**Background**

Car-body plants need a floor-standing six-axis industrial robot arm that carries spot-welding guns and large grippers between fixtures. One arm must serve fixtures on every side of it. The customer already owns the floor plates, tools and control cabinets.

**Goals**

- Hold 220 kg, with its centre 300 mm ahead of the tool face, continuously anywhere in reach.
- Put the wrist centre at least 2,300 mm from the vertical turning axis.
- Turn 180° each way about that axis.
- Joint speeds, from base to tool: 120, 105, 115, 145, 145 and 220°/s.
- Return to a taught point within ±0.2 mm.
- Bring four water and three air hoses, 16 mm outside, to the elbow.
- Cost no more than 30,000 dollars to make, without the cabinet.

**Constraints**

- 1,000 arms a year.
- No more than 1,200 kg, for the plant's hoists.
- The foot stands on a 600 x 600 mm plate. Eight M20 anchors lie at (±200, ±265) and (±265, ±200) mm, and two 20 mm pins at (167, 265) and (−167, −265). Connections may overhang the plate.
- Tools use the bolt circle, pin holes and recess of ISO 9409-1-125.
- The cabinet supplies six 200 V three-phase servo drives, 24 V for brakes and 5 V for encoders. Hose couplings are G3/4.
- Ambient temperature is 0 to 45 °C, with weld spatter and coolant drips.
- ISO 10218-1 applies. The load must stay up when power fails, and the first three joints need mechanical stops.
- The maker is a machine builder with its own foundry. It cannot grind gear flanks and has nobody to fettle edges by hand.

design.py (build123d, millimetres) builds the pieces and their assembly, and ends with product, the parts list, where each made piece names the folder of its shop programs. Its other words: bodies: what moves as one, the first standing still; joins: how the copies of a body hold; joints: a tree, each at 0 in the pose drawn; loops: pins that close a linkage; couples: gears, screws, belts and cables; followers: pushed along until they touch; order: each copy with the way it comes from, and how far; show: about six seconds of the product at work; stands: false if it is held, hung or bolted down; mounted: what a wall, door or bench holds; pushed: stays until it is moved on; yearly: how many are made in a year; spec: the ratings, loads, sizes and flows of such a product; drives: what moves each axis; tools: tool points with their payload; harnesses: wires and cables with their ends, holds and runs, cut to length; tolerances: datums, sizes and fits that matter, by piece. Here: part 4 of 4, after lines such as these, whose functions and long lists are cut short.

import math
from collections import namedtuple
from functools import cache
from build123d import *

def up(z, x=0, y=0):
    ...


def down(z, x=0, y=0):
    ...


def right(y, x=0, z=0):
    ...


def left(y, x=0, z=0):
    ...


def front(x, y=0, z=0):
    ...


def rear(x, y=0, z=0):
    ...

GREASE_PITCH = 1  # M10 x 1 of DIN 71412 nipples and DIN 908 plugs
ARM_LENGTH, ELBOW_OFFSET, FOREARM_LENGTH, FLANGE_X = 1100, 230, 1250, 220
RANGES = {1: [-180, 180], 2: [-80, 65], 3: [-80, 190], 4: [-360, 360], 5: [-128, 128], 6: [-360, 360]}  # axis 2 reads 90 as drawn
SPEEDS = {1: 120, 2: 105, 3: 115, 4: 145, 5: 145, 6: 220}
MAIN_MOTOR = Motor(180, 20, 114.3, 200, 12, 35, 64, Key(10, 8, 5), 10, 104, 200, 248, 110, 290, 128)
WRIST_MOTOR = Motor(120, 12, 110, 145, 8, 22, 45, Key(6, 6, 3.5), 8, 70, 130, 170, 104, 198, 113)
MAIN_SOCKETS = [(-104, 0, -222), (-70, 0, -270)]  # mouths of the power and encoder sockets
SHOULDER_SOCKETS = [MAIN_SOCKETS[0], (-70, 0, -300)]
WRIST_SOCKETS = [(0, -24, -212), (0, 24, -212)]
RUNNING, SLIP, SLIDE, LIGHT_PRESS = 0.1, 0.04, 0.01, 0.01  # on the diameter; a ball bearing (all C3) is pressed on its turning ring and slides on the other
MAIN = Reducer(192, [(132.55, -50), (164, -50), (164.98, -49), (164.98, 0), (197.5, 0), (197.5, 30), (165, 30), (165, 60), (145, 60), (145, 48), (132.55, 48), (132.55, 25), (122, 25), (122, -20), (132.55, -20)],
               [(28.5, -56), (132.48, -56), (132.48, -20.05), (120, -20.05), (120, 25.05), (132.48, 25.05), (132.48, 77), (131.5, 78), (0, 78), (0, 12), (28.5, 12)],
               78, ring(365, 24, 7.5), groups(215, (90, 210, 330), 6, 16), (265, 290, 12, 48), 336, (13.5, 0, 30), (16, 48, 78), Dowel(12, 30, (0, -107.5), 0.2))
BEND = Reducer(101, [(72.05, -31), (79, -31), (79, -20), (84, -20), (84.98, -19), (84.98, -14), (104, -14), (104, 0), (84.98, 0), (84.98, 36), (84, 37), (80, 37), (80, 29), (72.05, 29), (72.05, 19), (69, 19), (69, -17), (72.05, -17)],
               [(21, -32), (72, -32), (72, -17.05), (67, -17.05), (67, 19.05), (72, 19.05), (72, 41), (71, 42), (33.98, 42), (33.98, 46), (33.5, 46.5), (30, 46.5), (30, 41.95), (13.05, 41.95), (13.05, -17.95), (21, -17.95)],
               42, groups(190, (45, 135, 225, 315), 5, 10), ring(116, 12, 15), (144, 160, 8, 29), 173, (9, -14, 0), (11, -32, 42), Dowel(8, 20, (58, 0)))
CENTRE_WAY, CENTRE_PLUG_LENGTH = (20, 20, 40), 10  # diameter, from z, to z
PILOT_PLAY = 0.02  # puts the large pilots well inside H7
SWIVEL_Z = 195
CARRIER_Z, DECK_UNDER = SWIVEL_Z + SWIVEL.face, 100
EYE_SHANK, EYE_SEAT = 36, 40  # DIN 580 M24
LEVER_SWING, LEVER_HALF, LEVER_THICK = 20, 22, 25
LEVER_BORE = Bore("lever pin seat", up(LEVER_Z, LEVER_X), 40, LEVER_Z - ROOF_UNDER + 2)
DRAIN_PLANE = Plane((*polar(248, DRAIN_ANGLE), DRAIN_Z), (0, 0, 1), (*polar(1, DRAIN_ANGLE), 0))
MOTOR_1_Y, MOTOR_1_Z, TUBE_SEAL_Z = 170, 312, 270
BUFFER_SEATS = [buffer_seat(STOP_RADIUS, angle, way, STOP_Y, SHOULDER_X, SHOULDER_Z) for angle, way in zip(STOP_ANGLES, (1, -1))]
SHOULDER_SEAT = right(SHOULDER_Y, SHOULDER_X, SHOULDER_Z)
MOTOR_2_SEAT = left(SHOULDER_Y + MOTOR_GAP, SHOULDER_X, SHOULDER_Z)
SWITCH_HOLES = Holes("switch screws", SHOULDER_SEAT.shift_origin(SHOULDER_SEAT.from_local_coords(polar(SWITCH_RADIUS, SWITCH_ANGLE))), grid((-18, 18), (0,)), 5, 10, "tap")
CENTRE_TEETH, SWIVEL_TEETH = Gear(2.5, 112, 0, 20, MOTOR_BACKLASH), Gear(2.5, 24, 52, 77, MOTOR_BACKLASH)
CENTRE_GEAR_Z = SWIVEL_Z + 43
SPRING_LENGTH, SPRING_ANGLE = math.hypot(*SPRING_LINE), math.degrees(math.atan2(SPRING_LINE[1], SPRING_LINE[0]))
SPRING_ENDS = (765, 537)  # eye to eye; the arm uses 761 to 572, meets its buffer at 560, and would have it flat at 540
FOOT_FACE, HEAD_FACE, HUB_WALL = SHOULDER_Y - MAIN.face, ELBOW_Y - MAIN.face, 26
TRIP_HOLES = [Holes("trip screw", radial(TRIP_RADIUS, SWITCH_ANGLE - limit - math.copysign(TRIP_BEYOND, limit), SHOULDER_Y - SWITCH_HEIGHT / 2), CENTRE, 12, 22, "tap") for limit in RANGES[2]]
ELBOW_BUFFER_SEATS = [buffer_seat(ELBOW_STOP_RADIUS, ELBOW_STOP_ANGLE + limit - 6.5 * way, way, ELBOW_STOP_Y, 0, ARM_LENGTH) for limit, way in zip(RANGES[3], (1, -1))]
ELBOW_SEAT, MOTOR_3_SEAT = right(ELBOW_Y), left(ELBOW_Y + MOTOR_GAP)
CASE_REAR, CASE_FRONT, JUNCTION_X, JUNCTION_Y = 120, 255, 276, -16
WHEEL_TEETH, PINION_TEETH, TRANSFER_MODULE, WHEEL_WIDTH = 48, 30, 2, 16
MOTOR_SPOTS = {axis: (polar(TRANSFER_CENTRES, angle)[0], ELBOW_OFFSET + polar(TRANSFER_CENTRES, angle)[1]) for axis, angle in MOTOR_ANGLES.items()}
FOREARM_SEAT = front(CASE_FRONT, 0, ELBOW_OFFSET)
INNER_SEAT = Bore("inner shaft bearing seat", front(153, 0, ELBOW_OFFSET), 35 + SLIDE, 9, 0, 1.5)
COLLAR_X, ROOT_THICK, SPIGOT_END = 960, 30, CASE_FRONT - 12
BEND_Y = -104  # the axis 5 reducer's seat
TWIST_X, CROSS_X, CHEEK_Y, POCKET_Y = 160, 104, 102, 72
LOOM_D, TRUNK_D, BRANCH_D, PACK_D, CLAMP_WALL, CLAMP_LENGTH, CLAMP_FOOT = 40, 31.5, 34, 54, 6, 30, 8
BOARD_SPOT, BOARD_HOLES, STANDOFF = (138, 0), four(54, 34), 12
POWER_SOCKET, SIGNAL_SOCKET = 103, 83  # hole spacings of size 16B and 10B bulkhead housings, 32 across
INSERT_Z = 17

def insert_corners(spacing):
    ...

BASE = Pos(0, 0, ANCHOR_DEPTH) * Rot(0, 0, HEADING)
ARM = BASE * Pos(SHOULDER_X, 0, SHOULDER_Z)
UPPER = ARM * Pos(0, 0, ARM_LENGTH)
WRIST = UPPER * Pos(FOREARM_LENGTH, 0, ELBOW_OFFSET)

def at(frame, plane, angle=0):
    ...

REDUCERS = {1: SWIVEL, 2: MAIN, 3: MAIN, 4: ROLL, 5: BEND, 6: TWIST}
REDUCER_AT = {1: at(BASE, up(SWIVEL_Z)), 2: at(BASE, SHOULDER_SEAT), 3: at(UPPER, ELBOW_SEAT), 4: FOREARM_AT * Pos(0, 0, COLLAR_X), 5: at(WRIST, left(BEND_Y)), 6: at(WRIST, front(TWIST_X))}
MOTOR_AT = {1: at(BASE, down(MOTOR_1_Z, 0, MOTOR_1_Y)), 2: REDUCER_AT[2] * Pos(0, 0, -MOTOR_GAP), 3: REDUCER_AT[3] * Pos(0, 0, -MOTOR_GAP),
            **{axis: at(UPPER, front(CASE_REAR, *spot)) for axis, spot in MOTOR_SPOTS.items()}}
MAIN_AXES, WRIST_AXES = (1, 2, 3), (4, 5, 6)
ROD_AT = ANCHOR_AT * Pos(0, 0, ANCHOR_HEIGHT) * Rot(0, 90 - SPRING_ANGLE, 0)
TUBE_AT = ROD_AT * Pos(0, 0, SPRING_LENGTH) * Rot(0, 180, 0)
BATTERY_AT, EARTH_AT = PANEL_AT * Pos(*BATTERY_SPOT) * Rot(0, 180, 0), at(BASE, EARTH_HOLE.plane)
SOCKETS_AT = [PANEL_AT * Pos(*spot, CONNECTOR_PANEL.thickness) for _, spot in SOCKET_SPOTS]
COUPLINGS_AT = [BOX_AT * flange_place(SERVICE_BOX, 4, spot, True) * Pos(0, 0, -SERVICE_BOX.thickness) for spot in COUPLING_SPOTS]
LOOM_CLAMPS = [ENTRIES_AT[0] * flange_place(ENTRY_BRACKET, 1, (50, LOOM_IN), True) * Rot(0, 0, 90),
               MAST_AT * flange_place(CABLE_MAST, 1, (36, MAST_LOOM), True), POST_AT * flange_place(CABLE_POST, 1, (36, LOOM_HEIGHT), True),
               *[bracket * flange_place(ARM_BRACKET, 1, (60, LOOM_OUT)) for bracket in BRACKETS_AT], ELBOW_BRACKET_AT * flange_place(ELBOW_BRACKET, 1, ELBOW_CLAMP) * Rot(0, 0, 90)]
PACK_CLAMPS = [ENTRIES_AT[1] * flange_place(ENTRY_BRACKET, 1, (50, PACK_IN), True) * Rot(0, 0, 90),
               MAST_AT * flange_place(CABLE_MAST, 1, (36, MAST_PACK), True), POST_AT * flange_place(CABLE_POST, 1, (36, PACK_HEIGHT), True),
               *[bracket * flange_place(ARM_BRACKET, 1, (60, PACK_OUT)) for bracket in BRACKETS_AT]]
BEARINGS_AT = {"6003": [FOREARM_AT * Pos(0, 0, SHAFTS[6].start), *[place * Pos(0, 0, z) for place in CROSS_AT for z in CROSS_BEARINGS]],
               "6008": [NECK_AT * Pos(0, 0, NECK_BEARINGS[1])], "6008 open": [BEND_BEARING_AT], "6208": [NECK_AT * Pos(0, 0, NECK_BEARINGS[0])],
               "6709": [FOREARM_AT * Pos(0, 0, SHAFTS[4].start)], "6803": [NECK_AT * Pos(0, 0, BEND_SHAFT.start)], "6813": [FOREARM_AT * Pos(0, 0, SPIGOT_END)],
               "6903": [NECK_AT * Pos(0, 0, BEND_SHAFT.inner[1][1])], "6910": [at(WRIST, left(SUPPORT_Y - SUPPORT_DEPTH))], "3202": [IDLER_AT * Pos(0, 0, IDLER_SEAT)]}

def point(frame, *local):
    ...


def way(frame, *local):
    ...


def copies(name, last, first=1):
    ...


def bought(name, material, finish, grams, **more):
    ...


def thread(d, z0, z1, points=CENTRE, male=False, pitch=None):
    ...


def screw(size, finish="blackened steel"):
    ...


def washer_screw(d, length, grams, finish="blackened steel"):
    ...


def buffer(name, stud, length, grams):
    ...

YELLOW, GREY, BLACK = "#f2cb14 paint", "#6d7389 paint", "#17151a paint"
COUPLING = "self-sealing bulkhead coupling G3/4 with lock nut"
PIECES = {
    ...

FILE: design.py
    "Tube key": bought("parallel key DIN 6885-3 A 8 x 5 x 14", "steel", "steel", 4), "Inner shaft key": bought("parallel key DIN 6885 A 6 x 6 x 14", "steel", "steel", 4),
    "Large dowel": {"bought": "ISO2338 12x30"}, "Small dowel": {"bought": "ISO2338 8x20"},
    **{f"{name} shim": bought(f"shim ring {size}, chosen from 0.3 to 0.7", "spring steel", "steel", grams) for name, size, grams in (("Neck", "71 x 80", 4), ("Large", "61 x 68", 2.7), ("Small", "17 x 24", 1))},
    "Wave spring": bought("bearing preload wave spring washer 71 x 79, 6 mm free, 250 N at 3 mm", "spring steel", "blackened steel", 6),
    "Zero scale": bought("self-adhesive zero scale 30 x 14, engraved", "aluminium", "aluminium", 1), "Blanking plug": bought("snap-in blanking plug for a 27 mm hole", "PA6", "grey plastic", 4),
    "Large circlip": bought("circlip DIN 471 40 x 1.75", "spring steel", "blackened steel", 7, flexible=True), "Small circlip": bought("circlip DIN 471 17 x 1", "spring steel", "blackened steel", 1, flexible=True),
    "Anchor bolt": bought("anchor bolt M20 with washer", "steel", "blackened steel", 260),
    "Lifting eye": bought("eye bolt DIN 580 M24", "steel", "zinc steel", 870, threads=thread(24, 0, -EYE_SHANK, male=True)),
    "Trip screw": bought("hexagon rest screw M12 x 14, flat head 24 across and 8 high, thread lock", "steel", YELLOW, 50, threads=thread(12, 0, -14, male=True)),
    "Shoulder buffer": buffer("55 x 22", 12, 16, 110), "Elbow buffer": buffer("55 x 22", 12, 16, 110),
    "Drain plug": bought("taper screw plug DIN 906 M14 x 1.5, with thread sealant", "steel", GREY, 10, threads=thread(14, 0, -9, male=True, pitch=1.5)),
    "Centre plug": bought("taper screw plug DIN 906 M20 x 1.5, with thread sealant", "steel", "blackened steel", 19, threads=thread(CENTRE_WAY[0], 0, -CENTRE_PLUG_LENGTH, male=True, pitch=1.5)),
    "Grease nipple": bought("grease nipple DIN 71412 A M10 x 1", "steel", YELLOW, 9, threads=thread(10, 0, -8, male=True, pitch=GREASE_PITCH)),
    "Grease plug": bought("screw plug DIN 908 M10 x 1 with sealing ring", "steel", YELLOW, 7, threads=thread(10, 0, -8, male=True, pitch=GREASE_PITCH)),
    "Loom clamp": bought(f"split cable clamp {LOOM_D} mm with {TRUNK_D} mm insert", "PA6", "black plastic", 65), "Hose clamp": bought(f"split cable clamp {PACK_D} mm", "PA6", "black plastic", 70),
    "Branch clamp": bought(f"split cable clamp {LOOM_D} mm with {BRANCH_D} mm insert", "PA6", "black plastic", 65),
    "Power socket": bought("heavy-duty modular bulkhead connector size 16B, 12 crimp contacts of 40 A 500 V and 12 of 10 A, earthed frame", "aluminium", "grey paint", 260,
                           threads=thread(3, INSERT_Z, INSERT_Z - 7, insert_corners(POWER_SOCKET))),
    "Signal socket": bought("heavy-duty bulkhead connector size 10B, 24 crimp contacts, 10 A 250 V", "aluminium", "grey paint", 200, threads=thread(3, INSERT_Z, INSERT_Z - 7, insert_corners(SIGNAL_SOCKET))),
    "Coding pin": bought("coding pin M3 for heavy-duty inserts", "steel", "zinc steel", 1.6, threads=thread(3, 0, -5, male=True)),
    "Bulkhead coupling": bought(COUPLING, "brass", "brass", 170, threads=thread(26.6, 0, 12, male=True, pitch=1.814)), "Coupling nut": bought(COUPLING, "brass", "brass", 17, threads=thread(26.6, 0, 6, pitch=1.814)),
    "Earth stud": bought("earthing stud M6 with collar and terminal nut", "brass", "brass", 12, threads=thread(6, 0, -9, male=True)),
    "Limit switch": bought("inductive limit switch 24 V, two-wire, normally closed, 8 mm range, M12 socket", "PBT-GF30", "black plastic", 150),
    "Encoder battery": bought("lithium thionyl chloride battery pack 3.6 V 8.5 Ah, primary, fused, in holder with lead", "PP", "black plastic", 75),
    "Standoff": {"bought": f"STANDOFF M3x{STANDOFF}"}, "Swivel pinion screw": washer_screw(10, 20, 55), "Pinion screw": washer_screw(8, 18, 25), "End screw": washer_screw(5, 10, 7), "Idler screw": washer_screw(6, 36, 19),
    "Board screw": screw("M3x8"), "Battery screw": screw("M4x8"), "Socket screw": screw("M4x8", "zinc steel"), "Service cover screw": screw("M5x8", "zinc steel"), "Bonding screw": screw("M5x8", "zinc steel"),
    "Clinch nut": bought("self-clinching nut M5, hardened", "steel", "zinc steel", 1, threads=thread(5, -1.4, 2)),
    "Cartridge screw": screw("M5x16"), "Cheek screw": screw("M5x16", YELLOW), "Switch screw": screw("M5x40"),
    "Floor cover screw": {"bought": "ISO7380 M6x16", "finish": "blackened steel"}, "Panel screw": washer_screw(6, 12, 6), "Loom screw": washer_screw(6, 14, 7), "Pack screw": washer_screw(6, 14, 7),
    "Centre gear screw": screw("M6x16"), "Junction screw": washer_screw(6, 14, 7, YELLOW), "Pivot screw": washer_screw(6, 19, 7, YELLOW), "Nose screw": washer_screw(6, 29, 9, YELLOW),
    "Service box screw": washer_screw(8, 14, 16), "Bracket screw": washer_screw(8, 16, 23, "zinc steel"), "Wrist flange screw": washer_screw(8, 24, 16), "Tool flange screw": screw("M8x30"),
    "Dome screw": washer_screw(8, 40, 22, YELLOW), "Collar screw": screw("M8x40", YELLOW), "Neck screw": screw("M10x40", YELLOW), "Through screw": screw("M10x80"),
    "Roll flange screw": screw("M10x35"), "Draw bolt": screw("M10x45"), "Elbow stop screw": screw("M10x120"), "Lower turret screw": screw("M12x55"),
    "Main flange screw": washer_screw(12, 37, 52), "Forearm screw": washer_screw(12, 55, 71, YELLOW), "Case screw": washer_screw(12, 55, 66, YELLOW), "Turret screw": screw("M12x70", YELLOW),
    "Stop screw": screw("M6x30"), "Deck screw": screw("M16x50"), "Shelf screw": washer_screw(16, 48, 120, YELLOW), "Foot screw": screw("M16x50", YELLOW), "Head screw": screw("M16x50", YELLOW)}


def inner(number, *which):
    return [f"Bearing {number} inner ring-{k}" for k in which or (1,)]


def outer(number, *which):
    return [f"Bearing {number} outer ring-{k}" for k in which or (1,)]


def bearing(number, k=1):
    return inner(number, k) + outer(number, k)


def motor(axis, *parts):
    size, k = ("Main", axis) if axis in MAIN_AXES else ("Wrist", axis - 3)
    named = {"screws": copies(f"{size} flange screw", 4 * k, 4 * k - 3), "ring": [f"{size} flange O-ring-{k}"]}
    unit, number = {2: ("Shoulder", 1), 3: ("Main", 2)}.get(axis, (size, k))
    return [copy for part in parts or ("stator", "brake", "encoder", "ring", "screws") for copy in named.get(part, [f"{unit} motor {part}-{number}"])]


def reducer(axis, *parts):
    size, k = {1: ("Swivel", 1), 2: ("Main", 1), 3: ("Main", 2), 4: ("Roll", 1), 5: ("Bend", 1), 6: ("Twist", 1)}[axis]
    return [f"{size} reducer {part}-{k}" for part in parts or ("case", "carrier", "input")]


def small_mitre(k):
    return [f"Small shim-{k}", f"Small mitre gear-{k}", f"End screw-{k}"]


LOOM_HOLDS = copies("Loom clamp", 2) + copies("Branch clamp", 4)


def clamps(first, last):
    return LOOM_HOLDS[first - 1:last] + copies("Hose clamp", min(last, 5), first)


def clamp_screws(first, last):
    return copies("Loom screw", 2 * last, 2 * first - 1) + copies("Pack screw", 2 * min(last, 5), 2 * first - 1)


BODIES = {
    "base": ["Base-1"],
    "stop lever": ["Stop lever-1"],
    "turret": ["Turret-1", *reducer(1, "case"), "Swivel lip seal-1", "Swivel O-ring-1", *copies("Turret screw", 16), *copies("Lower turret screw", 8), "Cable tube lip seal-1", *motor(1), *motor(2),
               *reducer(2, "case"), "Main lip seal-1", "Main O-ring-1", *copies("Case screw", 24), *copies("Shoulder buffer", 2), "Limit switch-1", *copies("Switch screw", 2),
               "Spring anchor-1", *copies("Shelf screw", 4), "Pivot pin-1", *copies("Pivot screw", 6), "Cable mast-1", "Cable post-1", *copies("Bracket screw", 4), *clamps(2, 3), *clamp_screws(2, 3),
               *copies("Grease nipple", 2), "Grease plug-1"],
    "centre gear": ["Centre gear-1", *reducer(1, "input"), *copies("Centre gear screw", 8)],
    "rotor 1": [*motor(1, "rotor"), "Swivel pinion-1", "Swivel pinion screw-1"],
    "rotor 2": [*motor(2, "rotor"), *reducer(2, "input"), "Draw bolt-1"],
    "spring rod": ["Gas spring rod-1"],
    "spring cylinder": ["Gas spring cylinder-1"],
    "lower arm": ["Lower arm-1", *reducer(2, "carrier"), *reducer(3, "carrier"), *copies("Foot screw", 18), *copies("Head screw", 18), *copies("Trip screw", 2), "Pivot pin-2", *copies("Pivot screw", 12, 7),
                  *copies("Arm bracket", 2), *copies("Bracket screw", 12, 5), *clamps(4, 5), *clamp_screws(4, 5), *copies("Large dowel", 3, 2), *copies("Elbow buffer", 2), "Zero scale-1",
                  *copies("Hub O-ring", 2), "Grease plug-2", "Grease plug-4"],
    "upper arm": ["Elbow housing-1", *reducer(3, "case"), "Main lip seal-2", "Main O-ring-2", *copies("Case screw", 48, 25), *motor(3), *motor(4), *motor(5), *motor(6),
                  "Elbow stop-1", "Elbow stop screw-1", *copies("End screw", 9, 7), "Junction cover-1", *copies("Junction screw", 4), "Elbow bracket-1", *copies("Bracket screw", 15, 13), *clamps(6, 6), *clamp_screws(6, 6), *copies("Grease nipple", 5, 3), "Grease plug-3", "Grease plug-5",
                  "Forearm-1", "Small dowel-4", "Small dowel-6", "Forearm lip seal-1", "Zero scale-2", *copies("Forearm screw", 12), *copies("Collar screw", 20), *reducer(4, "case"), "Wrist lip seal-1", "Roll O-ring-1", *outer("6003"), *outer("6813")],
    "rotor 3": [*motor(3, "rotor"), *reducer(3, "input"), "Draw bolt-2"],
    "rotor 4": [*motor(4, "rotor"), "Roll pinion-1", "Pinion screw-1"],
    "rotor 5": [*motor(5, "rotor"), "Bend pinion-1", "Pinion screw-2"],
    "rotor 6": [*motor(6, "rotor"), "Twist pinion-1", "Pinion screw-3"],
    "outer shaft": ["Outer shaft-1", "Roll gear-1", *copies("Tube key", 2), *reducer(4, "input"), *inner("6813"), *outer("6709")],
    "middle shaft": ["Middle shaft-1", "Middle guide ring-1", "Bend gear-1", "Tube key-3", "Bend bevel shaft-1", "Neck spacer-1", "Large circlip-1", *inner("6709"), *inner("6208"), *inner("6008"), *outer("6803"), *outer("6903")],
    "inner shaft": ["Inner shaft-1", *copies("Inner guide ring", 2), "Twist gear-1", "Inner shaft key-1", "Twist bevel shaft-1", "Small circlip-1", *small_mitre(1), *inner("6003"), *inner("6803"), *inner("6903")],
    "wrist": ["Wrist body-1", *reducer(4, "carrier"), "Roll flange-1", *copies("Roll flange screw", 12), *copies("Neck screw", 16), *reducer(5, "carrier"), *copies("Through screw", 12), "Grease nipple-6",
              *copies("Small dowel", 2), "Small dowel-5", "Neck shim-1", "Large shim-1", "Wave spring-1", "Support lip seal-1", *outer("6208"), *outer("6008"), *outer("6008 open"), *outer("6910")],
    "bend input": [*reducer(5, "input"), "Large mitre gear-1", *inner("6008 open")],
    "yoke": ["Yoke-1", *reducer(5, "case"), "Wrist lip seal-2", "Bend O-ring-1", "Dome cover-1", *copies("Dome screw", 20), *copies("Cartridge", 2), *copies("Cartridge screw", 8),
             "Idler pin-1", "Idler screw-1", *copies("Grease plug", 8, 6), "Cheek cover-1", *copies("Cheek screw", 8), *reducer(6, "case"), "Twist O-ring-1", "Nose ring-1", *copies("Nose screw", 16), "Nose lip seal-1",
             *inner("6910"), *outer("6003", 2, 3, 4, 5), *inner("3202")],
    "rear cross shaft": ["Cross shaft-1", *small_mitre(2), "Cheek gear-1", "End screw-5", *inner("6003", 2, 3)],
    "idler": ["Idler gear-1", "Idler circlip-1", *outer("3202")],
    "front cross shaft": ["Cross shaft-2", *small_mitre(3), "Cheek gear-2", "End screw-6", *inner("6003", 4, 5)],
    "twist input": [*reducer(6, "input"), *small_mitre(4)],
    "flange": ["Tool flange-1", *reducer(6, "carrier"), *copies("Tool flange screw", 12), "Small dowel-3", "Centre plug-1"]}

# Lip seals are 0.3 over their bores and grip their shafts, but are drawn at their fitted sizes
# Clinch nuts and standoffs hold by the sheet that flows into their grooves, which aren't drawn
PRESSED = {
    "Base-1": ["Lever pin-1"], "Connector panel-1": copies("Standoff", 4), "Service box-1": copies("Clinch nut", 5), "Turret-1": ["Cable tube lip seal-1"], "Swivel reducer case-1": ["Swivel lip seal-1"], "Main reducer case-1": ["Main lip seal-1"],
    "Main reducer case-2": ["Main lip seal-2"], "Roll reducer case-1": ["Wrist lip seal-1"], "Bend reducer case-1": ["Wrist lip seal-2"], "Nose ring-1": ["Nose lip seal-1"],
    **{reducer(axis, "carrier")[0]: [dowel] for axis, dowel in enumerate(copies("Large dowel", 3) + copies("Small dowel", 3), 1)}, "Elbow housing-1": ["Small dowel-4"], "Roll flange-1": ["Small dowel-5"],
    "Forearm-1": ["Forearm lip seal-1", "Small dowel-6"], "Outer shaft-1": ["Roll gear-1", *inner("6813")], "Middle shaft-1": ["Bend gear-1", *inner("6709")], "Inner shaft-1": ["Twist gear-1", *inner("6003")],
    "Bend bevel shaft-1": [*inner("6208"), *inner("6008")], "Twist bevel shaft-1": [*inner("6803"), *inner("6903"), "Small mitre gear-1"],
    "Wrist body-1": [*outer("6910"), "Support lip seal-1"], "Bend reducer input-1": ["Large mitre gear-1", *inner("6008 open")], "Twist reducer input-1": ["Small mitre gear-4"],
    **{f"Cross shaft-{k}": [*inner("6003", 2 * k, 2 * k + 1), f"Small mitre gear-{k + 1}", f"Cheek gear-{k}"] for k in (1, 2)}, "Idler gear-1": outer("3202")}

# The thin 6709's outer ring and the guide rings sit in retaining compound.
BONDED = {"Outer shaft-1": outer("6709"), "Middle shaft-1": ["Middle guide ring-1"], "Inner shaft-1": copies("Inner guide ring", 2), "Lower arm-1": ["Zero scale-1"], "Roll reducer case-1": ["Zero scale-2"]}

FORWARD, BACK, LEFT, RIGHT, UP, DOWN = (way(BASE, *v) for v in ((1, 0, 0), (-1, 0, 0), (0, 1, 0), (0, -1, 0), (0, 0, 1), (0, 0, -1)))


def hinge(name, parent, place, axis, moves=None, **more):
    return {"name": name, "type": "hinge", "on": parent, "moves": moves or name, "at": point(place, 0, 0, 0), "axis": axis, **more}


def main_axis(axis, parent, moves, place, direction):
    return hinge(f"axis {axis}", parent, place, direction, moves, range=RANGES[axis])


JOINTS = [
    main_axis(1, "base", "turret", REDUCER_AT[1], UP), main_axis(2, "turret", "lower arm", ARM, RIGHT), main_axis(3, "lower arm", "upper arm", REDUCER_AT[3], RIGHT),
    main_axis(4, "upper arm", "wrist", REDUCER_AT[4], FORWARD), main_axis(5, "wrist", "yoke", WRIST, RIGHT), main_axis(6, "yoke", "flange", REDUCER_AT[6], FORWARD),
    hinge("stop lever", "base", at(BASE, LEVER_BORE.plane), UP, range=[-LEVER_SWING, LEVER_SWING]),
    hinge("centre gear", "turret", BASE * Pos(0, 0, CENTRE_GEAR_Z), UP), hinge("rotor 1", "turret", MOTOR_AT[1], UP), hinge("rotor 2", "turret", MOTOR_AT[2], RIGHT), hinge("rotor 3", "upper arm", MOTOR_AT[3], RIGHT),
    *[hinge(f"rotor {axis}", "upper arm", MOTOR_AT[axis], FORWARD) for axis in WRIST_AXES],
    hinge("spring rod", "turret", ROD_AT, RIGHT, range=[-31, 25]),
    {"name": "spring stroke", "type": "slide", "on": "spring rod", "moves": "spring cylinder", "at": point(ROD_AT, 0, 0, 300), "axis": way(ROD_AT, 0, 0, -1), "range": [round(SPRING_LENGTH - end, 2) for end in SPRING_ENDS]},
    hinge("outer shaft", "upper arm", BEARINGS_AT["6813"][0], FORWARD), hinge("middle shaft", "wrist", BEARINGS_AT["6208"][0], FORWARD), hinge("inner shaft", "upper arm", BEARINGS_AT["6003"][0], FORWARD),
    hinge("bend input", "yoke", REDUCER_AT[5], RIGHT), hinge("rear cross shaft", "yoke", BEARINGS_AT["6003"][1], RIGHT), hinge("idler", "yoke", BEARINGS_AT["3202"][0], RIGHT),
    hinge("front cross shaft", "yoke", BEARINGS_AT["6003"][3], RIGHT), hinge("twist input", "yoke", REDUCER_AT[6], FORWARD)]


def reduced(follows, axis, sign=1):
    return {"follows": follows, "drive": f"axis {axis}", "ratio": sign * REDUCERS[axis].ratio, "between": reducer(axis, "input", "carrier"), "unit": True}


def geared(follows, drive, ratio, *between):
    return {"follows": follows, "drive": drive, "ratio": ratio, "between": between}


# The wrist is a differential: motor 5 also turns with axis 4, and motor 6 with axes 4 and 5, by turns that the controller adds.
# Each couple gives the ratio of its own axis alone
TRANSFER = WHEEL_TEETH / PINION_TEETH
COUPLES = [
    reduced("centre gear", 1, -1), geared("rotor 1", "centre gear", -CENTRE_TEETH.teeth / SWIVEL_TEETH.teeth, "Swivel pinion-1", "Centre gear-1"), reduced("rotor 2", 2), reduced("rotor 3", 3, -1),
    reduced("outer shaft", 4), geared("rotor 4", "outer shaft", -TRANSFER, "Roll pinion-1", "Roll gear-1"),
    reduced("bend input", 5, -1), geared("middle shaft", "bend input", 1 - 1 / BEND.ratio, "Bend bevel shaft-1", "Large mitre gear-1"), geared("rotor 5", "middle shaft", -TRANSFER, "Bend pinion-1", "Bend gear-1"),
    reduced("twist input", 6), geared("front cross shaft", "twist input", 1, "Small mitre gear-3", "Small mitre gear-4"),
    geared("idler", "front cross shaft", -1, "Idler gear-1", "Cheek gear-2"), geared("rear cross shaft", "idler", -1, "Cheek gear-1", "Idler gear-1"),
    geared("inner shaft", "rear cross shaft", -1, "Small mitre gear-1", "Small mitre gear-2"), geared("rotor 6", "inner shaft", -TRANSFER, "Twist pinion-1", "Twist gear-1")]


def put(what, direction=None, travel=80):
    step = {"put": [what] if isinstance(what, str) else what}
    return {**step, "from": direction, "travel": travel} if direction else step


def one_by_one(what, direction, travel):
    return [put(copy, direction, travel) for copy in what]


def group(name, *steps):
    return {"group": name, "steps": list(steps)}


def fit_motor(axis, direction, pinion, pinion_screw):
    facing = [-v for v in direction]
    steps = [put(motor(axis, "stator", "rotor", "brake", "encoder")), put(motor(axis, "ring"), facing), put(pinion, facing), put(pinion_screw, facing)]
    return [group(f"motor {axis}", *steps), put(f"@motor {axis}", direction, 130), *one_by_one(motor(axis, "screws"), direction, 45)]


def sealed_reducer(axis, lip_seal, o_ring, dowel, output_side, *more):
    """The main reducers' input gears come loose, and go in on their motors."""
    unit = reducer(axis, "case", "carrier") if REDUCERS[axis] is MAIN else reducer(axis)
    return group(f"reducer {axis}", put(unit), put([lip_seal, dowel], output_side), put(o_ring, [-v for v in output_side]), *more)


def cartridge(k):
    return [group(f"cartridge {k}", put(f"Cross shaft-{k}"), put(bearing("6003", 2 * k), RIGHT), put(f"Cartridge-{k}", LEFT), put(bearing("6003", 2 * k + 1), LEFT), *one_by_one(small_mitre(k + 1), RIGHT, 80)),
            put(f"@cartridge {k}", LEFT, 110), put(copies("Cartridge screw", 4 * k, 4 * k - 3), LEFT), put(f"Cheek gear-{k}", LEFT), put(f"End screw-{k + 4}", LEFT)]


def entry(k, clamp, screws):
    return group(f"entry {k}", put(f"Entry bracket-{k}"), put(clamp, DOWN), put(copies(screws, 2), DOWN))


# Liquid gasket closes the grease rooms under the dome, cheek cover, nose ring, forearm flange and reducer carriers; it is no piece
WRIST_STEPS = [
    put("Wrist body-1"), put(bearing("6910"), LEFT), put("Support lip seal-1", LEFT), put("Grease nipple-6", UP), put("Wave spring-1", BACK),
    group("bevel shafts", put("Bend bevel shaft-1"), put(bearing("6008"), BACK, 240), put("Neck spacer-1", BACK, 240), put(bearing("6208"), BACK), put("Large circlip-1", BACK),
          group("twist shaft", put("Twist bevel shaft-1"), put(bearing("6903"), FORWARD), *one_by_one(small_mitre(1), FORWARD, 80)),
          put("@twist shaft", FORWARD, 320), put(bearing("6803"), BACK), put("Small circlip-1", BACK)),
    put("@bevel shafts", BACK, 240), put("Neck shim-1", BACK, 110), put("Yoke-1", FORWARD, 220),
    group("reducer 5", put(reducer(5)), put(["Wrist lip seal-2", "Small dowel-2"], LEFT), put("Bend O-ring-1", LEFT), put("Large shim-1", LEFT), put(bearing("6008 open"), LEFT), put("Large mitre gear-1", LEFT)),
    put("@reducer 5", RIGHT, 110), put(copies("Through screw", 12), RIGHT, 100), put("Dome cover-1", RIGHT), put(copies("Dome screw", 20), RIGHT), put(copies("Grease plug", 8, 6), RIGHT),
    put("Idler pin-1", LEFT), *cartridge(1), *cartridge(2),
    group("idler", put("Idler gear-1"), put(bearing("3202"), LEFT), put("Idler circlip-1", LEFT)), put("@idler", LEFT), put("Idler screw-1", LEFT), put("Cheek cover-1", LEFT), put(copies("Cheek screw", 8), LEFT),
    group("reducer 6", put(reducer(6)), put("Small dowel-3", FORWARD), put("Twist O-ring-1", BACK), *one_by_one(small_mitre(4), BACK, 80), put("Centre plug-1", FORWARD)), put("@reducer 6", FORWARD),
    group("nose ring", put("Nose ring-1"), put("Nose lip seal-1", BACK)), put("@nose ring", FORWARD), put(copies("Nose screw", 16), FORWARD),
    put("Tool flange-1", FORWARD), put(copies("Tool flange screw", 12), FORWARD)]

# Screws of M8 and over are class 12.9, torqued; where head or thread bears on aluminium, to 17 kN (M8), 25 kN (M10) and 40 kN (M12). The smaller ones get thread lock.
# The transfer gears go on hot, at 150 degrees. The wrist slides on over two guide studs, before its motors, while the shafts still turn freely.
# The gas spring is pinned and unpinned empty, with the arm upright and braked, and is charged in place.
# The clamps' caps are closed over the laid harnesses, the two entry clamps' on the bench, but each clamp is put as one piece
ORDER = [
    put("Base-1"), put(copies("Lifting eye", 4), UP), put("Earth stud-1", DOWN, 190), group("cable tube", put("Cable tube-1"), put("Cable tube O-ring-1", UP, 180)), put("@cable tube", UP),
    put("Stop lever-1", UP), put("Lever pin-1", UP), put(copies("Stop ring", 2), UP, 40), put(copies("Stop screw", 2), UP, 60), put("Drain plug-1", way(at(BASE, DRAIN_PLANE), 0, 0, 1), 30),
    group("turret", put("Turret-1"), put("Cable tube lip seal-1", DOWN, 130),
          sealed_reducer(1, "Swivel lip seal-1", "Swivel O-ring-1", "Large dowel-1", DOWN, put("Drain O-ring-1", DOWN), put("Centre gear-1", UP), put(copies("Centre gear screw", 8), UP)),
          put("@reducer 1", DOWN, 130), put(copies("Lower turret screw", 8), DOWN), put(copies("Turret screw", 16), UP, 160)),
    put("@turret", UP, 200), put(copies("Deck screw", 15), DOWN, 60), put("Floor cover-1", DOWN), put(copies("Floor cover screw", 6), DOWN, 30),
    put(["Grease nipple-1", "Grease plug-1"], UP, 30), put("Grease nipple-2", LEFT),
    *fit_motor(1, UP, "Swivel pinion-1", "Swivel pinion screw-1"),
    sealed_reducer(2, "Main lip seal-1", "Main O-ring-1", "Large dowel-2", RIGHT, put("Hub O-ring-1", RIGHT)), put("@reducer 2", RIGHT), put(copies("Case screw", 24), RIGHT), *fit_motor(2, LEFT, reducer(2, "input"), "Draw bolt-1"),
    *[put(f"Shoulder buffer-{k}", way(at(BASE, seat), 0, 0, 1), 30) for k, seat in enumerate(BUFFER_SEATS, 1)], put("Limit switch-1", RIGHT), put(copies("Switch screw", 2), RIGHT),
    group("lower arm", put("Lower arm-1"), *[put(f"Trip screw-{k}", way(at(ARM, holes.plane), 0, 0, 1), 40) for k, holes in enumerate(TRIP_HOLES, 1)],
          *[put(f"Elbow buffer-{k}", way(at(ARM, seat), 0, 0, 1), 30) for k, seat in enumerate(ELBOW_BUFFER_SEATS, 1)], put("Zero scale-1", FORWARD), put(["Grease plug-2", "Grease plug-4"], RIGHT, 200)),
    put("@lower arm", RIGHT, 120), put(copies("Foot screw", 18), RIGHT),
    group("elbow", put("Elbow housing-1"), sealed_reducer(3, "Main lip seal-2", "Main O-ring-2", "Large dowel-3", RIGHT, put("Hub O-ring-2", RIGHT)), put("@reducer 3", RIGHT), put(copies("Case screw", 48, 25), RIGHT),
          put("Grease nipple-3", UP), put(["Grease nipple-4", "Grease plug-3"], LEFT), put("Small dowel-4", FORWARD), put("Elbow stop-1", RIGHT), put("Elbow stop screw-1", RIGHT, 150)),
    put("@elbow", LEFT), put(copies("Head screw", 18), RIGHT, 140), *fit_motor(3, LEFT, reducer(3, "input"), "Draw bolt-2"),
    group("forearm", put("Forearm-1"), put(["Forearm lip seal-1", "Small dowel-6"], FORWARD), put("Grease nipple-5", LEFT), put("Grease plug-5", RIGHT),
          group("outer shaft", put("Outer shaft-1"), put(bearing("6813"), BACK), put(copies("Tube key", 2), LEFT)),
          put("@outer shaft", BACK, 760), put(copies("End screw", 9, 7), BACK), put("Roll gear-1", BACK),
          group("middle shaft", put("Middle shaft-1"), put("Middle guide ring-1", FORWARD, 100)), put("@middle shaft", FORWARD, 800), put(bearing("6709"), BACK), put("Tube key-3", LEFT), put("Bend gear-1", BACK),
          group("inner shaft", put("Inner shaft-1"), put("Inner guide ring-1", BACK, 110), put("Inner guide ring-2", FORWARD)), put("@inner shaft", FORWARD, 900),
          put("Inner shaft key-1", LEFT), put("Twist gear-1", BACK), put(bearing("6003"), BACK)),
    put("@forearm", FORWARD, 140), *one_by_one(copies("Forearm screw", 12), FORWARD, 60),
    sealed_reducer(4, "Wrist lip seal-1", "Roll O-ring-1", "Small dowel-1", FORWARD, put("Zero scale-2", RIGHT)), put("@reducer 4", FORWARD, 130), put(copies("Collar screw", 20), FORWARD),
    group("roll flange", put("Roll flange-1"), put("Small dowel-5", FORWARD)), put("@roll flange", FORWARD), put(copies("Roll flange screw", 12), FORWARD),
    group("wrist", *WRIST_STEPS), put("@wrist", FORWARD, 120), *one_by_one(copies("Neck screw", 16), FORWARD, 45),
    *fit_motor(6, BACK, "Twist pinion-1", "Pinion screw-3"), *fit_motor(5, BACK, "Bend pinion-1", "Pinion screw-2"), *fit_motor(4, BACK, "Roll pinion-1", "Pinion screw-1"),
    put("Spring anchor-1", UP), put(copies("Shelf screw", 4), UP), {"put": ["Gas spring rod-1", "Gas spring cylinder-1"], "path": [way(ROD_AT, 0, 0, -150), way(ROD_AT, -75, 0, 0), way(BASE, 0, -300, 0)]},
    put(copies("Pivot pin", 2), RIGHT, 140), put(copies("Pivot screw", 12), RIGHT),
    put(["Cable mast-1", "Cable post-1"], UP), put(copies("Bracket screw", 4), UP, 30), put([*copies("Arm bracket", 2), "Elbow bracket-1"], RIGHT), put(copies("Bracket screw", 15, 5), RIGHT, 30),
    put("Junction cover-1", FORWARD), put(copies("Junction screw", 4), FORWARD),
    entry(1, "Loom clamp-1", "Loom screw"), {"put": ["@entry 1"], "path": [way(BASE, -110, 0, 0), way(BASE, 0, 0, 14), way(BASE, -210, 0, 0)]}, put(copies("Bracket screw", 17, 16), BACK, 30),
    entry(2, "Hose clamp-1", "Pack screw"), put("@entry 2", RIGHT, 120), put(copies("Bracket screw", 19, 18), RIGHT, 30),
    *[step for k, place in enumerate(LOOM_CLAMPS[1:], 2) for step in (put(clamps(k, k), way(place, 0, 0, 1), 20), put(clamp_screws(k, k), way(place, 0, 0, 1), 20))],
    group("service box", put("Service box-1"), put(copies("Clinch nut", 4), LEFT, 20), put("Clinch nut-5", BACK, 20), put(["Bonding screw-1", "Blanking plug-1"], FORWARD)),
    put("@service box", RIGHT), put(copies("Service box screw", 4), RIGHT), put(copies("Bulkhead coupling", 7), FORWARD, 40), put(copies("Coupling nut", 7), BACK, 40),
    put("Service box cover-1", RIGHT, 220), put(copies("Service cover screw", 4), RIGHT),
    group("connector panel", put("Connector panel-1"), put([*copies("Power socket", 2), *copies("Signal socket", 2)], BACK), put(copies("Socket screw", 16), BACK), put(copies("Coding pin", 8), BACK),
          put(copies("Standoff", 4), BACK, 20), put("Encoder board-1", FORWARD), put(copies("Board screw", 4), FORWARD), put("Encoder battery-1", FORWARD), put(copies("Battery screw", 2), FORWARD)),
    put("@connector panel", BACK), put(copies("Panel screw", 8), BACK), *one_by_one(copies("Anchor bolt", 8), UP, 70)]

# Supply, all from the controller's cabinet, which holds the six drives and the two-channel stop circuit that cuts them and drops the brakes:
#   motors 1 to 3: three phases, 200 V, 34 A rated, 100 A peak; Power socket-1, 10 mm2 cores
#   motors 4 to 6: three phases, 200 V, 13 A rated, 36 A peak; Power socket-2, 2.5 mm2 cores
#   brakes: 24 V, 2 A (shoulder), 1.3 A (main) and 0.8 A (wrist), one output each; a pair to each motor plug
#   encoders: 5 V, 0.12 A each, and a serial pair; Signal socket-1 to J1 of the encoder board, then J2 to J7, one screened cable each
#   encoder screens: each drain wire has a contact at both ends; the board earths them through its standoffs to the panel
#   encoder backup: 3.6 V, under 1 mA, from the battery on J8 or J9
#   limit switch of axis 2: 24 V, 10 mA, to the safety input; M12 pins 1 and 2 (normally closed, IEC 60947-5-2) to Signal socket-2, on contacts that Signal socket-1 leaves empty
def end(copy, by, place, local, out, **more):
    return {"on": copy, "by": by, "at": point(place, *local), "out": way(place, *out), **more}


def panel_end(copy, place, count, first=1):
    pins = {str(k + first): point(place, 9 * (k % 3 - 1), 9 * (k // 3 - (count - 1) // 3 / 2), -12) for k in range(count)}
    return end(copy, "ferrule", place, (0, 0, -12), (0, 0, -1), pins=pins, keyed="two coding pins, set differently in each socket")  # crimp contacts that latch into the socket's insert


def motor_ends(axis):
    main, place = axis in MAIN_AXES, MOTOR_AT[axis]
    sockets, out = (SHOULDER_SOCKETS if axis == 2 else MAIN_SOCKETS, (-1, 0, 0)) if main else (WRIST_SOCKETS, (0, 0, -1))
    return {f"m{axis}": end(motor(axis, "brake" if main else "encoder")[0], "M40 6" if main else "M23 6", place, sockets[0], out, keyed=f"insert coded for axis {axis}"),
            f"e{axis}": end(motor(axis, "encoder")[0], "M17 8", place, sockets[1], out, keyed=f"insert coded for axis {axis}"),
            f"b{axis}": {"board": "Encoder board-1", "ref": f"J{axis + 1}", "keyed": f"sleeve marked {axis}"}}


def clamped(names, places, d):
    return {f"c{k}": {"by": name, "at": point(place, 0, 0, d / 2 + CLAMP_WALL), "along": way(place, 1, 0, 0)} for k, (name, place) in enumerate(zip(names, places), 1)}


def breakout(frame, local, along):
    return {"at": point(frame, *local), "along": way(frame, *along)}


def motor_wires(axis):
    """Loose fine-stranded cores, which bear the twist of axis 1 as no jacketed motor cable does."""
    main, first = axis in MAIN_AXES, 6 * ((axis - 1) % 3)
    socket, size, amps, brake = ("p1", 10, 34, 2 if axis == 2 else 1.3) if main else ("p2", 2.5, 13, 0.8)
    cores = [(f"U{axis}", size, "red", amps), (f"V{axis}", size, "white", amps), (f"W{axis}", size, "black", amps), ("PE", size, "green-yellow", 0),
             (f"BK+{axis}", 0.75, "brown", brake), (f"BK-{axis}", 0.75, "blue", brake)]
    pins = (1, 2, 3, 4, 5, 6) if main else (1, 2, 6, 3, 4, 5)  # M40: U, V, W, earth, +, -; the M23 insert's third position is its leading earth contact
    return [[net, f"{socket}.{first + k}", f"m{axis}.{pins[k - 1]}", f"{mm2} mm2 PTFE flex 600 V {colour}", load] for k, (net, mm2, colour, load) in enumerate(cores, 1)]


DRAIN_WIRE = ("SCREEN", "clear", 0)


def encoder_cable(axis):
    cores = [("+5V", "red", 0.12), ("GND", "black", 0.12), (f"SD{axis}+", "blue", 0.02), (f"SD{axis}-", "violet", 0.02), ("VBAT", "orange", 0.001), ("GND", "grey", 0.001), DRAIN_WIRE]
    return {"kind": "6x0.25 screened twisted-pair torsion robot cable", "d": 6.1, "from": f"b{axis}", "to": f"e{axis}", "cores": [[net, str(k), str(k), colour, load] for k, (net, colour, load) in enumerate(cores, 1)]}


def via(frame, *points):
    return [point(frame, *local) for local in points]


def sleeved(*run):
    return {"via": list(run), "cover": "sleeve"}


def in_conduit(*run):
    return {"via": list(run), "cover": "conduit 25"}


ENCODER_TAILS = {1: 190, 2: 180, 3: 170, 4: 165, 5: 160, 6: 160}
WRIST_TAILS = {"m4": 490, "e4": 350, "m5": 490, "e5": 430, "m6": 530, "e6": 430}
ENCODER_LINES = [("VIN", "red", 0.72), ("GND", "black", 0.72)] + [(f"SD{axis}{pole}", colour, 0.02) for axis in RANGES for pole, colour in (("+", "blue"), ("-", "violet"))] + [DRAIN_WIRE]
HOSES = ["dark green water", "black air", "dark red water", "black air", "dark green water", "dark red water", "black air"]
HARNESSES = [
    {"name": "Robot loom", "after": "Loom screw-12",
     "ends": {"p1": panel_end("Power socket-1", SOCKETS_AT[0], 18), "p2": panel_end("Power socket-2", SOCKETS_AT[1], 19), "s2": panel_end("Signal socket-2", SOCKETS_AT[3], 2, 23),
              "pe": end("Earth stud-1", "ring M6", EARTH_AT, (0, 0, 5), (1, 0, 0), row=DOWN),
              "limit": end("Limit switch-1", "M12 4", at(BASE, SWITCH_HOLES.plane), (-39, -8, 16), (-1, 0, 0)), **{name: value for axis in RANGES for name, value in motor_ends(axis).items()}},
     "holds": {**clamped(LOOM_HOLDS, LOOM_CLAMPS, LOOM_D), "fan": breakout(BASE, (-335, -85, 125), (-0.3, -0.9, 0.3)),
               "tie": {"tie": "Elbow bracket-1", **breakout(UPPER, (67, -123, 386), (-1, 0, 0))}},
     "runs": [sleeved("c1", 400, "p1"), sleeved("c1", 380, "p2"), ["p2", 260, "pe"], ["c1", 380, "s2"], {"via": ["c1", 230, "fan"], "cover": "ties"}, *[["fan", length, f"b{axis}"] for axis, length in ENCODER_TAILS.items()],
              sleeved("c1", 960, *via(BASE, (-110, 0, 58), (-40, 5, 130), (-32, 12, 300), (-15, 50, 480), (-10, 35, 630), (-55, 8, 712)), "c2"),
              sleeved("c2", 460, *via(BASE, (-290, 60, 680), (-290, 150, 560)), "m1"), ["c2", 410, *via(BASE, (-250, 70, 700), (-230, 160, 610)), "e1"],
              sleeved("c2", 700, *via(BASE, (-250, 90, 730), (-130, 270, 680), (20, 280, 600)), "m2"), ["c2", 750, *via(BASE, (-230, 90, 750), (-110, 300, 700), (50, 352, 600)), "e2"],
              ["c2", 1025, *via(BASE, (-230, -50, 640), (-190, -70, 400), (-95, -150, 295), (60, -175, 290), (220, -100, 290)), "limit"],
              sleeved("c2", 590, *via(BASE, (-260, 20, 680), (-300, 50, 540), (-295, 10, 410)), "c3"),
              in_conduit("c3", 1270, *via(BASE, (-260, -330, 350), (-40, -410, 340), (230, -395, 450), (335, -390, 720)), "c4", 491, "c5", 700, *via(UPPER, (30, -450, 20), (90, -460, 170), (170, -350, 235)), "c6"),
              sleeved("c6", 310, *via(UPPER, (188, -180, 262), (184, -172, 330), (150, -126, 386)), "tie"),
              *[sleeved("tie", length, *via(UPPER, (-220, -30, 260 if "6" in name else 370)), name) for name, length in WRIST_TAILS.items()],
              *[sleeved("tie", length, *via(UPPER, (-220, -80, 270), (-270, 80, 100)), name) for name, length in (("m3", 750), ("e3", 810))]],
     "wires": [["PE", "p2.19", "pe.1", "10 mm2 green-yellow"], *[wire for axis in RANGES for wire in motor_wires(axis)]],
     "cables": [*[encoder_cable(axis) for axis in RANGES],
                {"kind": "2x0.5 torsion robot cable", "d": 5.5, "from": "s2", "to": "limit", "cores": [["LIMIT+", "23", "1", "brown", 0.01], ["LIMIT-", "24", "2", "white", 0.01]]}]},
    {"name": "Encoder link", "after": "Battery screw-2",
     "ends": {"s1": panel_end("Signal socket-1", SOCKETS_AT[2], len(ENCODER_LINES)), "board": {"board": "Encoder board-1", "ref": "J1"}},
     "runs": [["s1", 260, "board"]],
     "cables": [{"kind": "14x0.25 screened twisted-pair cable", "d": 8, "from": "s1", "to": "board", "cores": [[net, str(k), str(k), colour, amps] for k, (net, colour, amps) in enumerate(ENCODER_LINES, 1)]}]},
    {"name": "Battery lead", "after": "Battery screw-2",
     "ends": {"cell": end("Encoder battery-1", "lead", BATTERY_AT, (0, 15, 29), (0, 0, 1), row=LEFT), "board": {"board": "Encoder board-1", "ref": "J8"}},
     "runs": [{"via": ["cell", 90, "board"], "cover": "twisted"}],
     "wires": [["CELL", "cell.1", "board.1", "AWG24 red", 0.001], ["GND", "cell.2", "board.2", "AWG24 black", 0.001]]},
    {"name": "Dress pack", "after": "Coupling nut-7",
     "ends": {**{f"in{k}": end(f"Bulkhead coupling-{k}", "fitting", place, (0, 0, -34), (0, 0, -1)) for k, place in enumerate(COUPLINGS_AT, 1)},
              "gun": {"by": "open", "body": "lower arm", "at": point(ARM, 49, -479, 1040), "out": DOWN}},  # capped until a gun is fitted
     "holds": {**clamped(copies("Hose clamp", 5), PACK_CLAMPS, PACK_D), "sleeve": breakout(ARM, (49, -492, 620), (0, 0, 1))},
     "runs": [*[[f"in{k}", length, "c1"] for k, length in enumerate((255, 240, 295, 290, 220, 275, 320), 1)],
              # The hoses lie loose through axis 1, so that each shares the twist over its whole free length.
              ["c1", 1440, *via(BASE, (20, -90, 52), (32, -10, 150), (32, -8, 320), (45, -8, 600), (60, -6, 800), (30, -5, 920), (-60, -5, 955)), "c2"],
              sleeved("c2", 760, *via(BASE, (-260, -5, 935), (-375, 0, 790), (-385, 25, 600), (-330, -15, 490)), "c3"),
              ["c3", 1390, *via(BASE, (-270, -320, 410), (-130, -450, 340), (90, -475, 360), (280, -475, 520), (340, -475, 770)), "c4"],
              {"via": ["c4", 222, "sleeve"], "cover": "ties"},
              sleeved("sleeve", 272, "c5", 150, "gun")],
     "cables": [{"kind": f"{kind} hose 16 mm", "d": 16, "from": f"in{k}", "to": "gun"} for k, kind in enumerate(HOSES, 1)]}]

# Holding 220 kg, 300 mm off the flange, takes up to 5,150 N m of axis 3. Axis 2 holds up to 5,120 N m over its whole range with the forearm forward,
# as the gas spring gives 520 N m upright and 8,700 N m far forward; reaching over backward (6,000 N m) is for short times, and at rest the brake takes it.
TORQUES = {1: (3100, 7800), 2: (5370, 13400), 3: (5370, 13400), 4: (1422, 2450), 5: (1422, 2450), 6: (770, 1470)}  # N m at the joint: rated, peak


def fit(plane, d, depth, size, **more):
    return {"at": point(plane.location, 0, 0, -depth), "d": d, "size": size, **more}


LARGE_H7 = [-PILOT_PLAY, 0.04]
GEAR_CENTRES = 0.07  # with all pilots' play, a motor's mesh keeps 0.07 to 0.29 of backlash
DATUMS = {"Turret": [point(down(SWIVEL_Z).location, *spot) for spot in ((217, 0, 0), (0, 0, -20))], "Elbow housing": [point(FOREARM_SEAT.location, *spot) for spot in ((80, 0, 0), (0, 0, -6))]}
FITS = {"Base": [fit(up(CARRIER_Z), 340 + PILOT_PLAY, -3, LARGE_H7)],
        "Turret": [fit(down(SWIVEL_Z), 380 + PILOT_PLAY, 20, LARGE_H7), fit(SHOULDER_SEAT, 330 + PILOT_PLAY, 25, LARGE_H7), fit(MOTOR_2_SEAT, MAIN_MOTOR.pilot, 2, "H7"),
                   fit(up(MOTOR_1_Z, 0, MOTOR_1_Y), MAIN_MOTOR.pilot, 2, "H7", position=GEAR_CENTRES)],
        "Lower arm": [fit(plane, 265 + PILOT_PLAY, -5, LARGE_H7) for plane in (left(FOOT_FACE), left(HEAD_FACE, 0, ARM_LENGTH))],
        "Elbow housing": [fit(ELBOW_SEAT, 330 + PILOT_PLAY, 25, LARGE_H7), fit(MOTOR_3_SEAT, MAIN_MOTOR.pilot, 2, "H7"), fit(FOREARM_SEAT, 120, 6, "H7"),
                          fit(INNER_SEAT.plane, INNER_SEAT.d, 5, "H7", position=GEAR_CENTRES), *[fit(rear(CASE_REAR, *spot), WRIST_MOTOR.pilot, 2, "H7", position=GEAR_CENTRES) for spot in MOTOR_SPOTS.values()]],
        "Forearm": [fit(up(COLLAR_X), 170, 20, "H7"), fit(down(SPIGOT_END), 120 - PILOT_PLAY, 6, "js7"), fit(down(SPIGOT_END), 85 + SLIDE, 5, "H7")],
        "Yoke": [fit(right(BEND_Y), 170, 20, "H8"), fit(front(TWIST_X), 146, 8, "H8")]}

product = {
    "name": "Six-axis industrial robot arm, 220 kg payload",
    "yearly": 1000,
    "pieces": PIECES,
    "bodies": BODIES,
    "joins": [[copy, host, how] for how, hosts in (("press", PRESSED), ("glue", BONDED), ("snap", {"Service box-1": ["Blanking plug-1"]})) for host, held in hosts.items() for copy in held],
    "joints": JOINTS,
    "loops": [{"between": ["spring cylinder", "lower arm"], "at": point(TUBE_AT, 0, 0, 0), "axis": RIGHT}],
    "couples": COUPLES,
    "followers": [{"joint": "stop lever", "between": ["Stop lever-1", "Turret-1"], "pushed": True}],
    "drives": [{"joint": f"axis {axis}", "by": motor(axis, "stator", "rotor"), "rated": rated, "peak": peak, "speed": SPEEDS[axis], "brake": True,
                **({"with": f"axis {axis - 1}"} if axis > 4 else {})} for axis, (rated, peak) in TORQUES.items()],
    "tools": [{"on": "Tool flange-1", "at": point(WRIST, FLANGE_X, 0, 0), "payload_kg": 220}],
    "harnesses": HARNESSES,
    "order": ORDER,
    "tolerances": {name: {"general": "ISO 2768-mK", "features": fits, **({"datums": DATUMS[name]} if name in DATUMS else {})} for name, fits in FITS.items()},
    "stands": False,
    "mounted": ["Base-1", *copies("Anchor bolt", 8)],
    "spec": {"grams": 1059000, "volts": 200, "celsius": [0, 45], "ambient": 45, "mates": [["Tool flange-1", "PCD 125"]]},
    "show": [
        {"move": {"axis 1": -50, "axis 2": -45, "axis 3": 10, "axis 5": -55, "axis 6": 60}, "seconds": 1.4},
        {"move": {"axis 1": -10, "axis 2": 30, "axis 3": -25, "axis 5": -95, "axis 6": 0}, "seconds": 1.3},
        {"move": {"axis 1": 70, "axis 2": -25, "axis 3": 40, "axis 4": 90, "axis 5": 60, "axis 6": -120}, "seconds": 1.7},
        {"move": {"axis 1": 0, "axis 2": 0, "axis 3": 0, "axis 4": 0, "axis 5": 0, "axis 6": 0}, "seconds": 1.6}]}
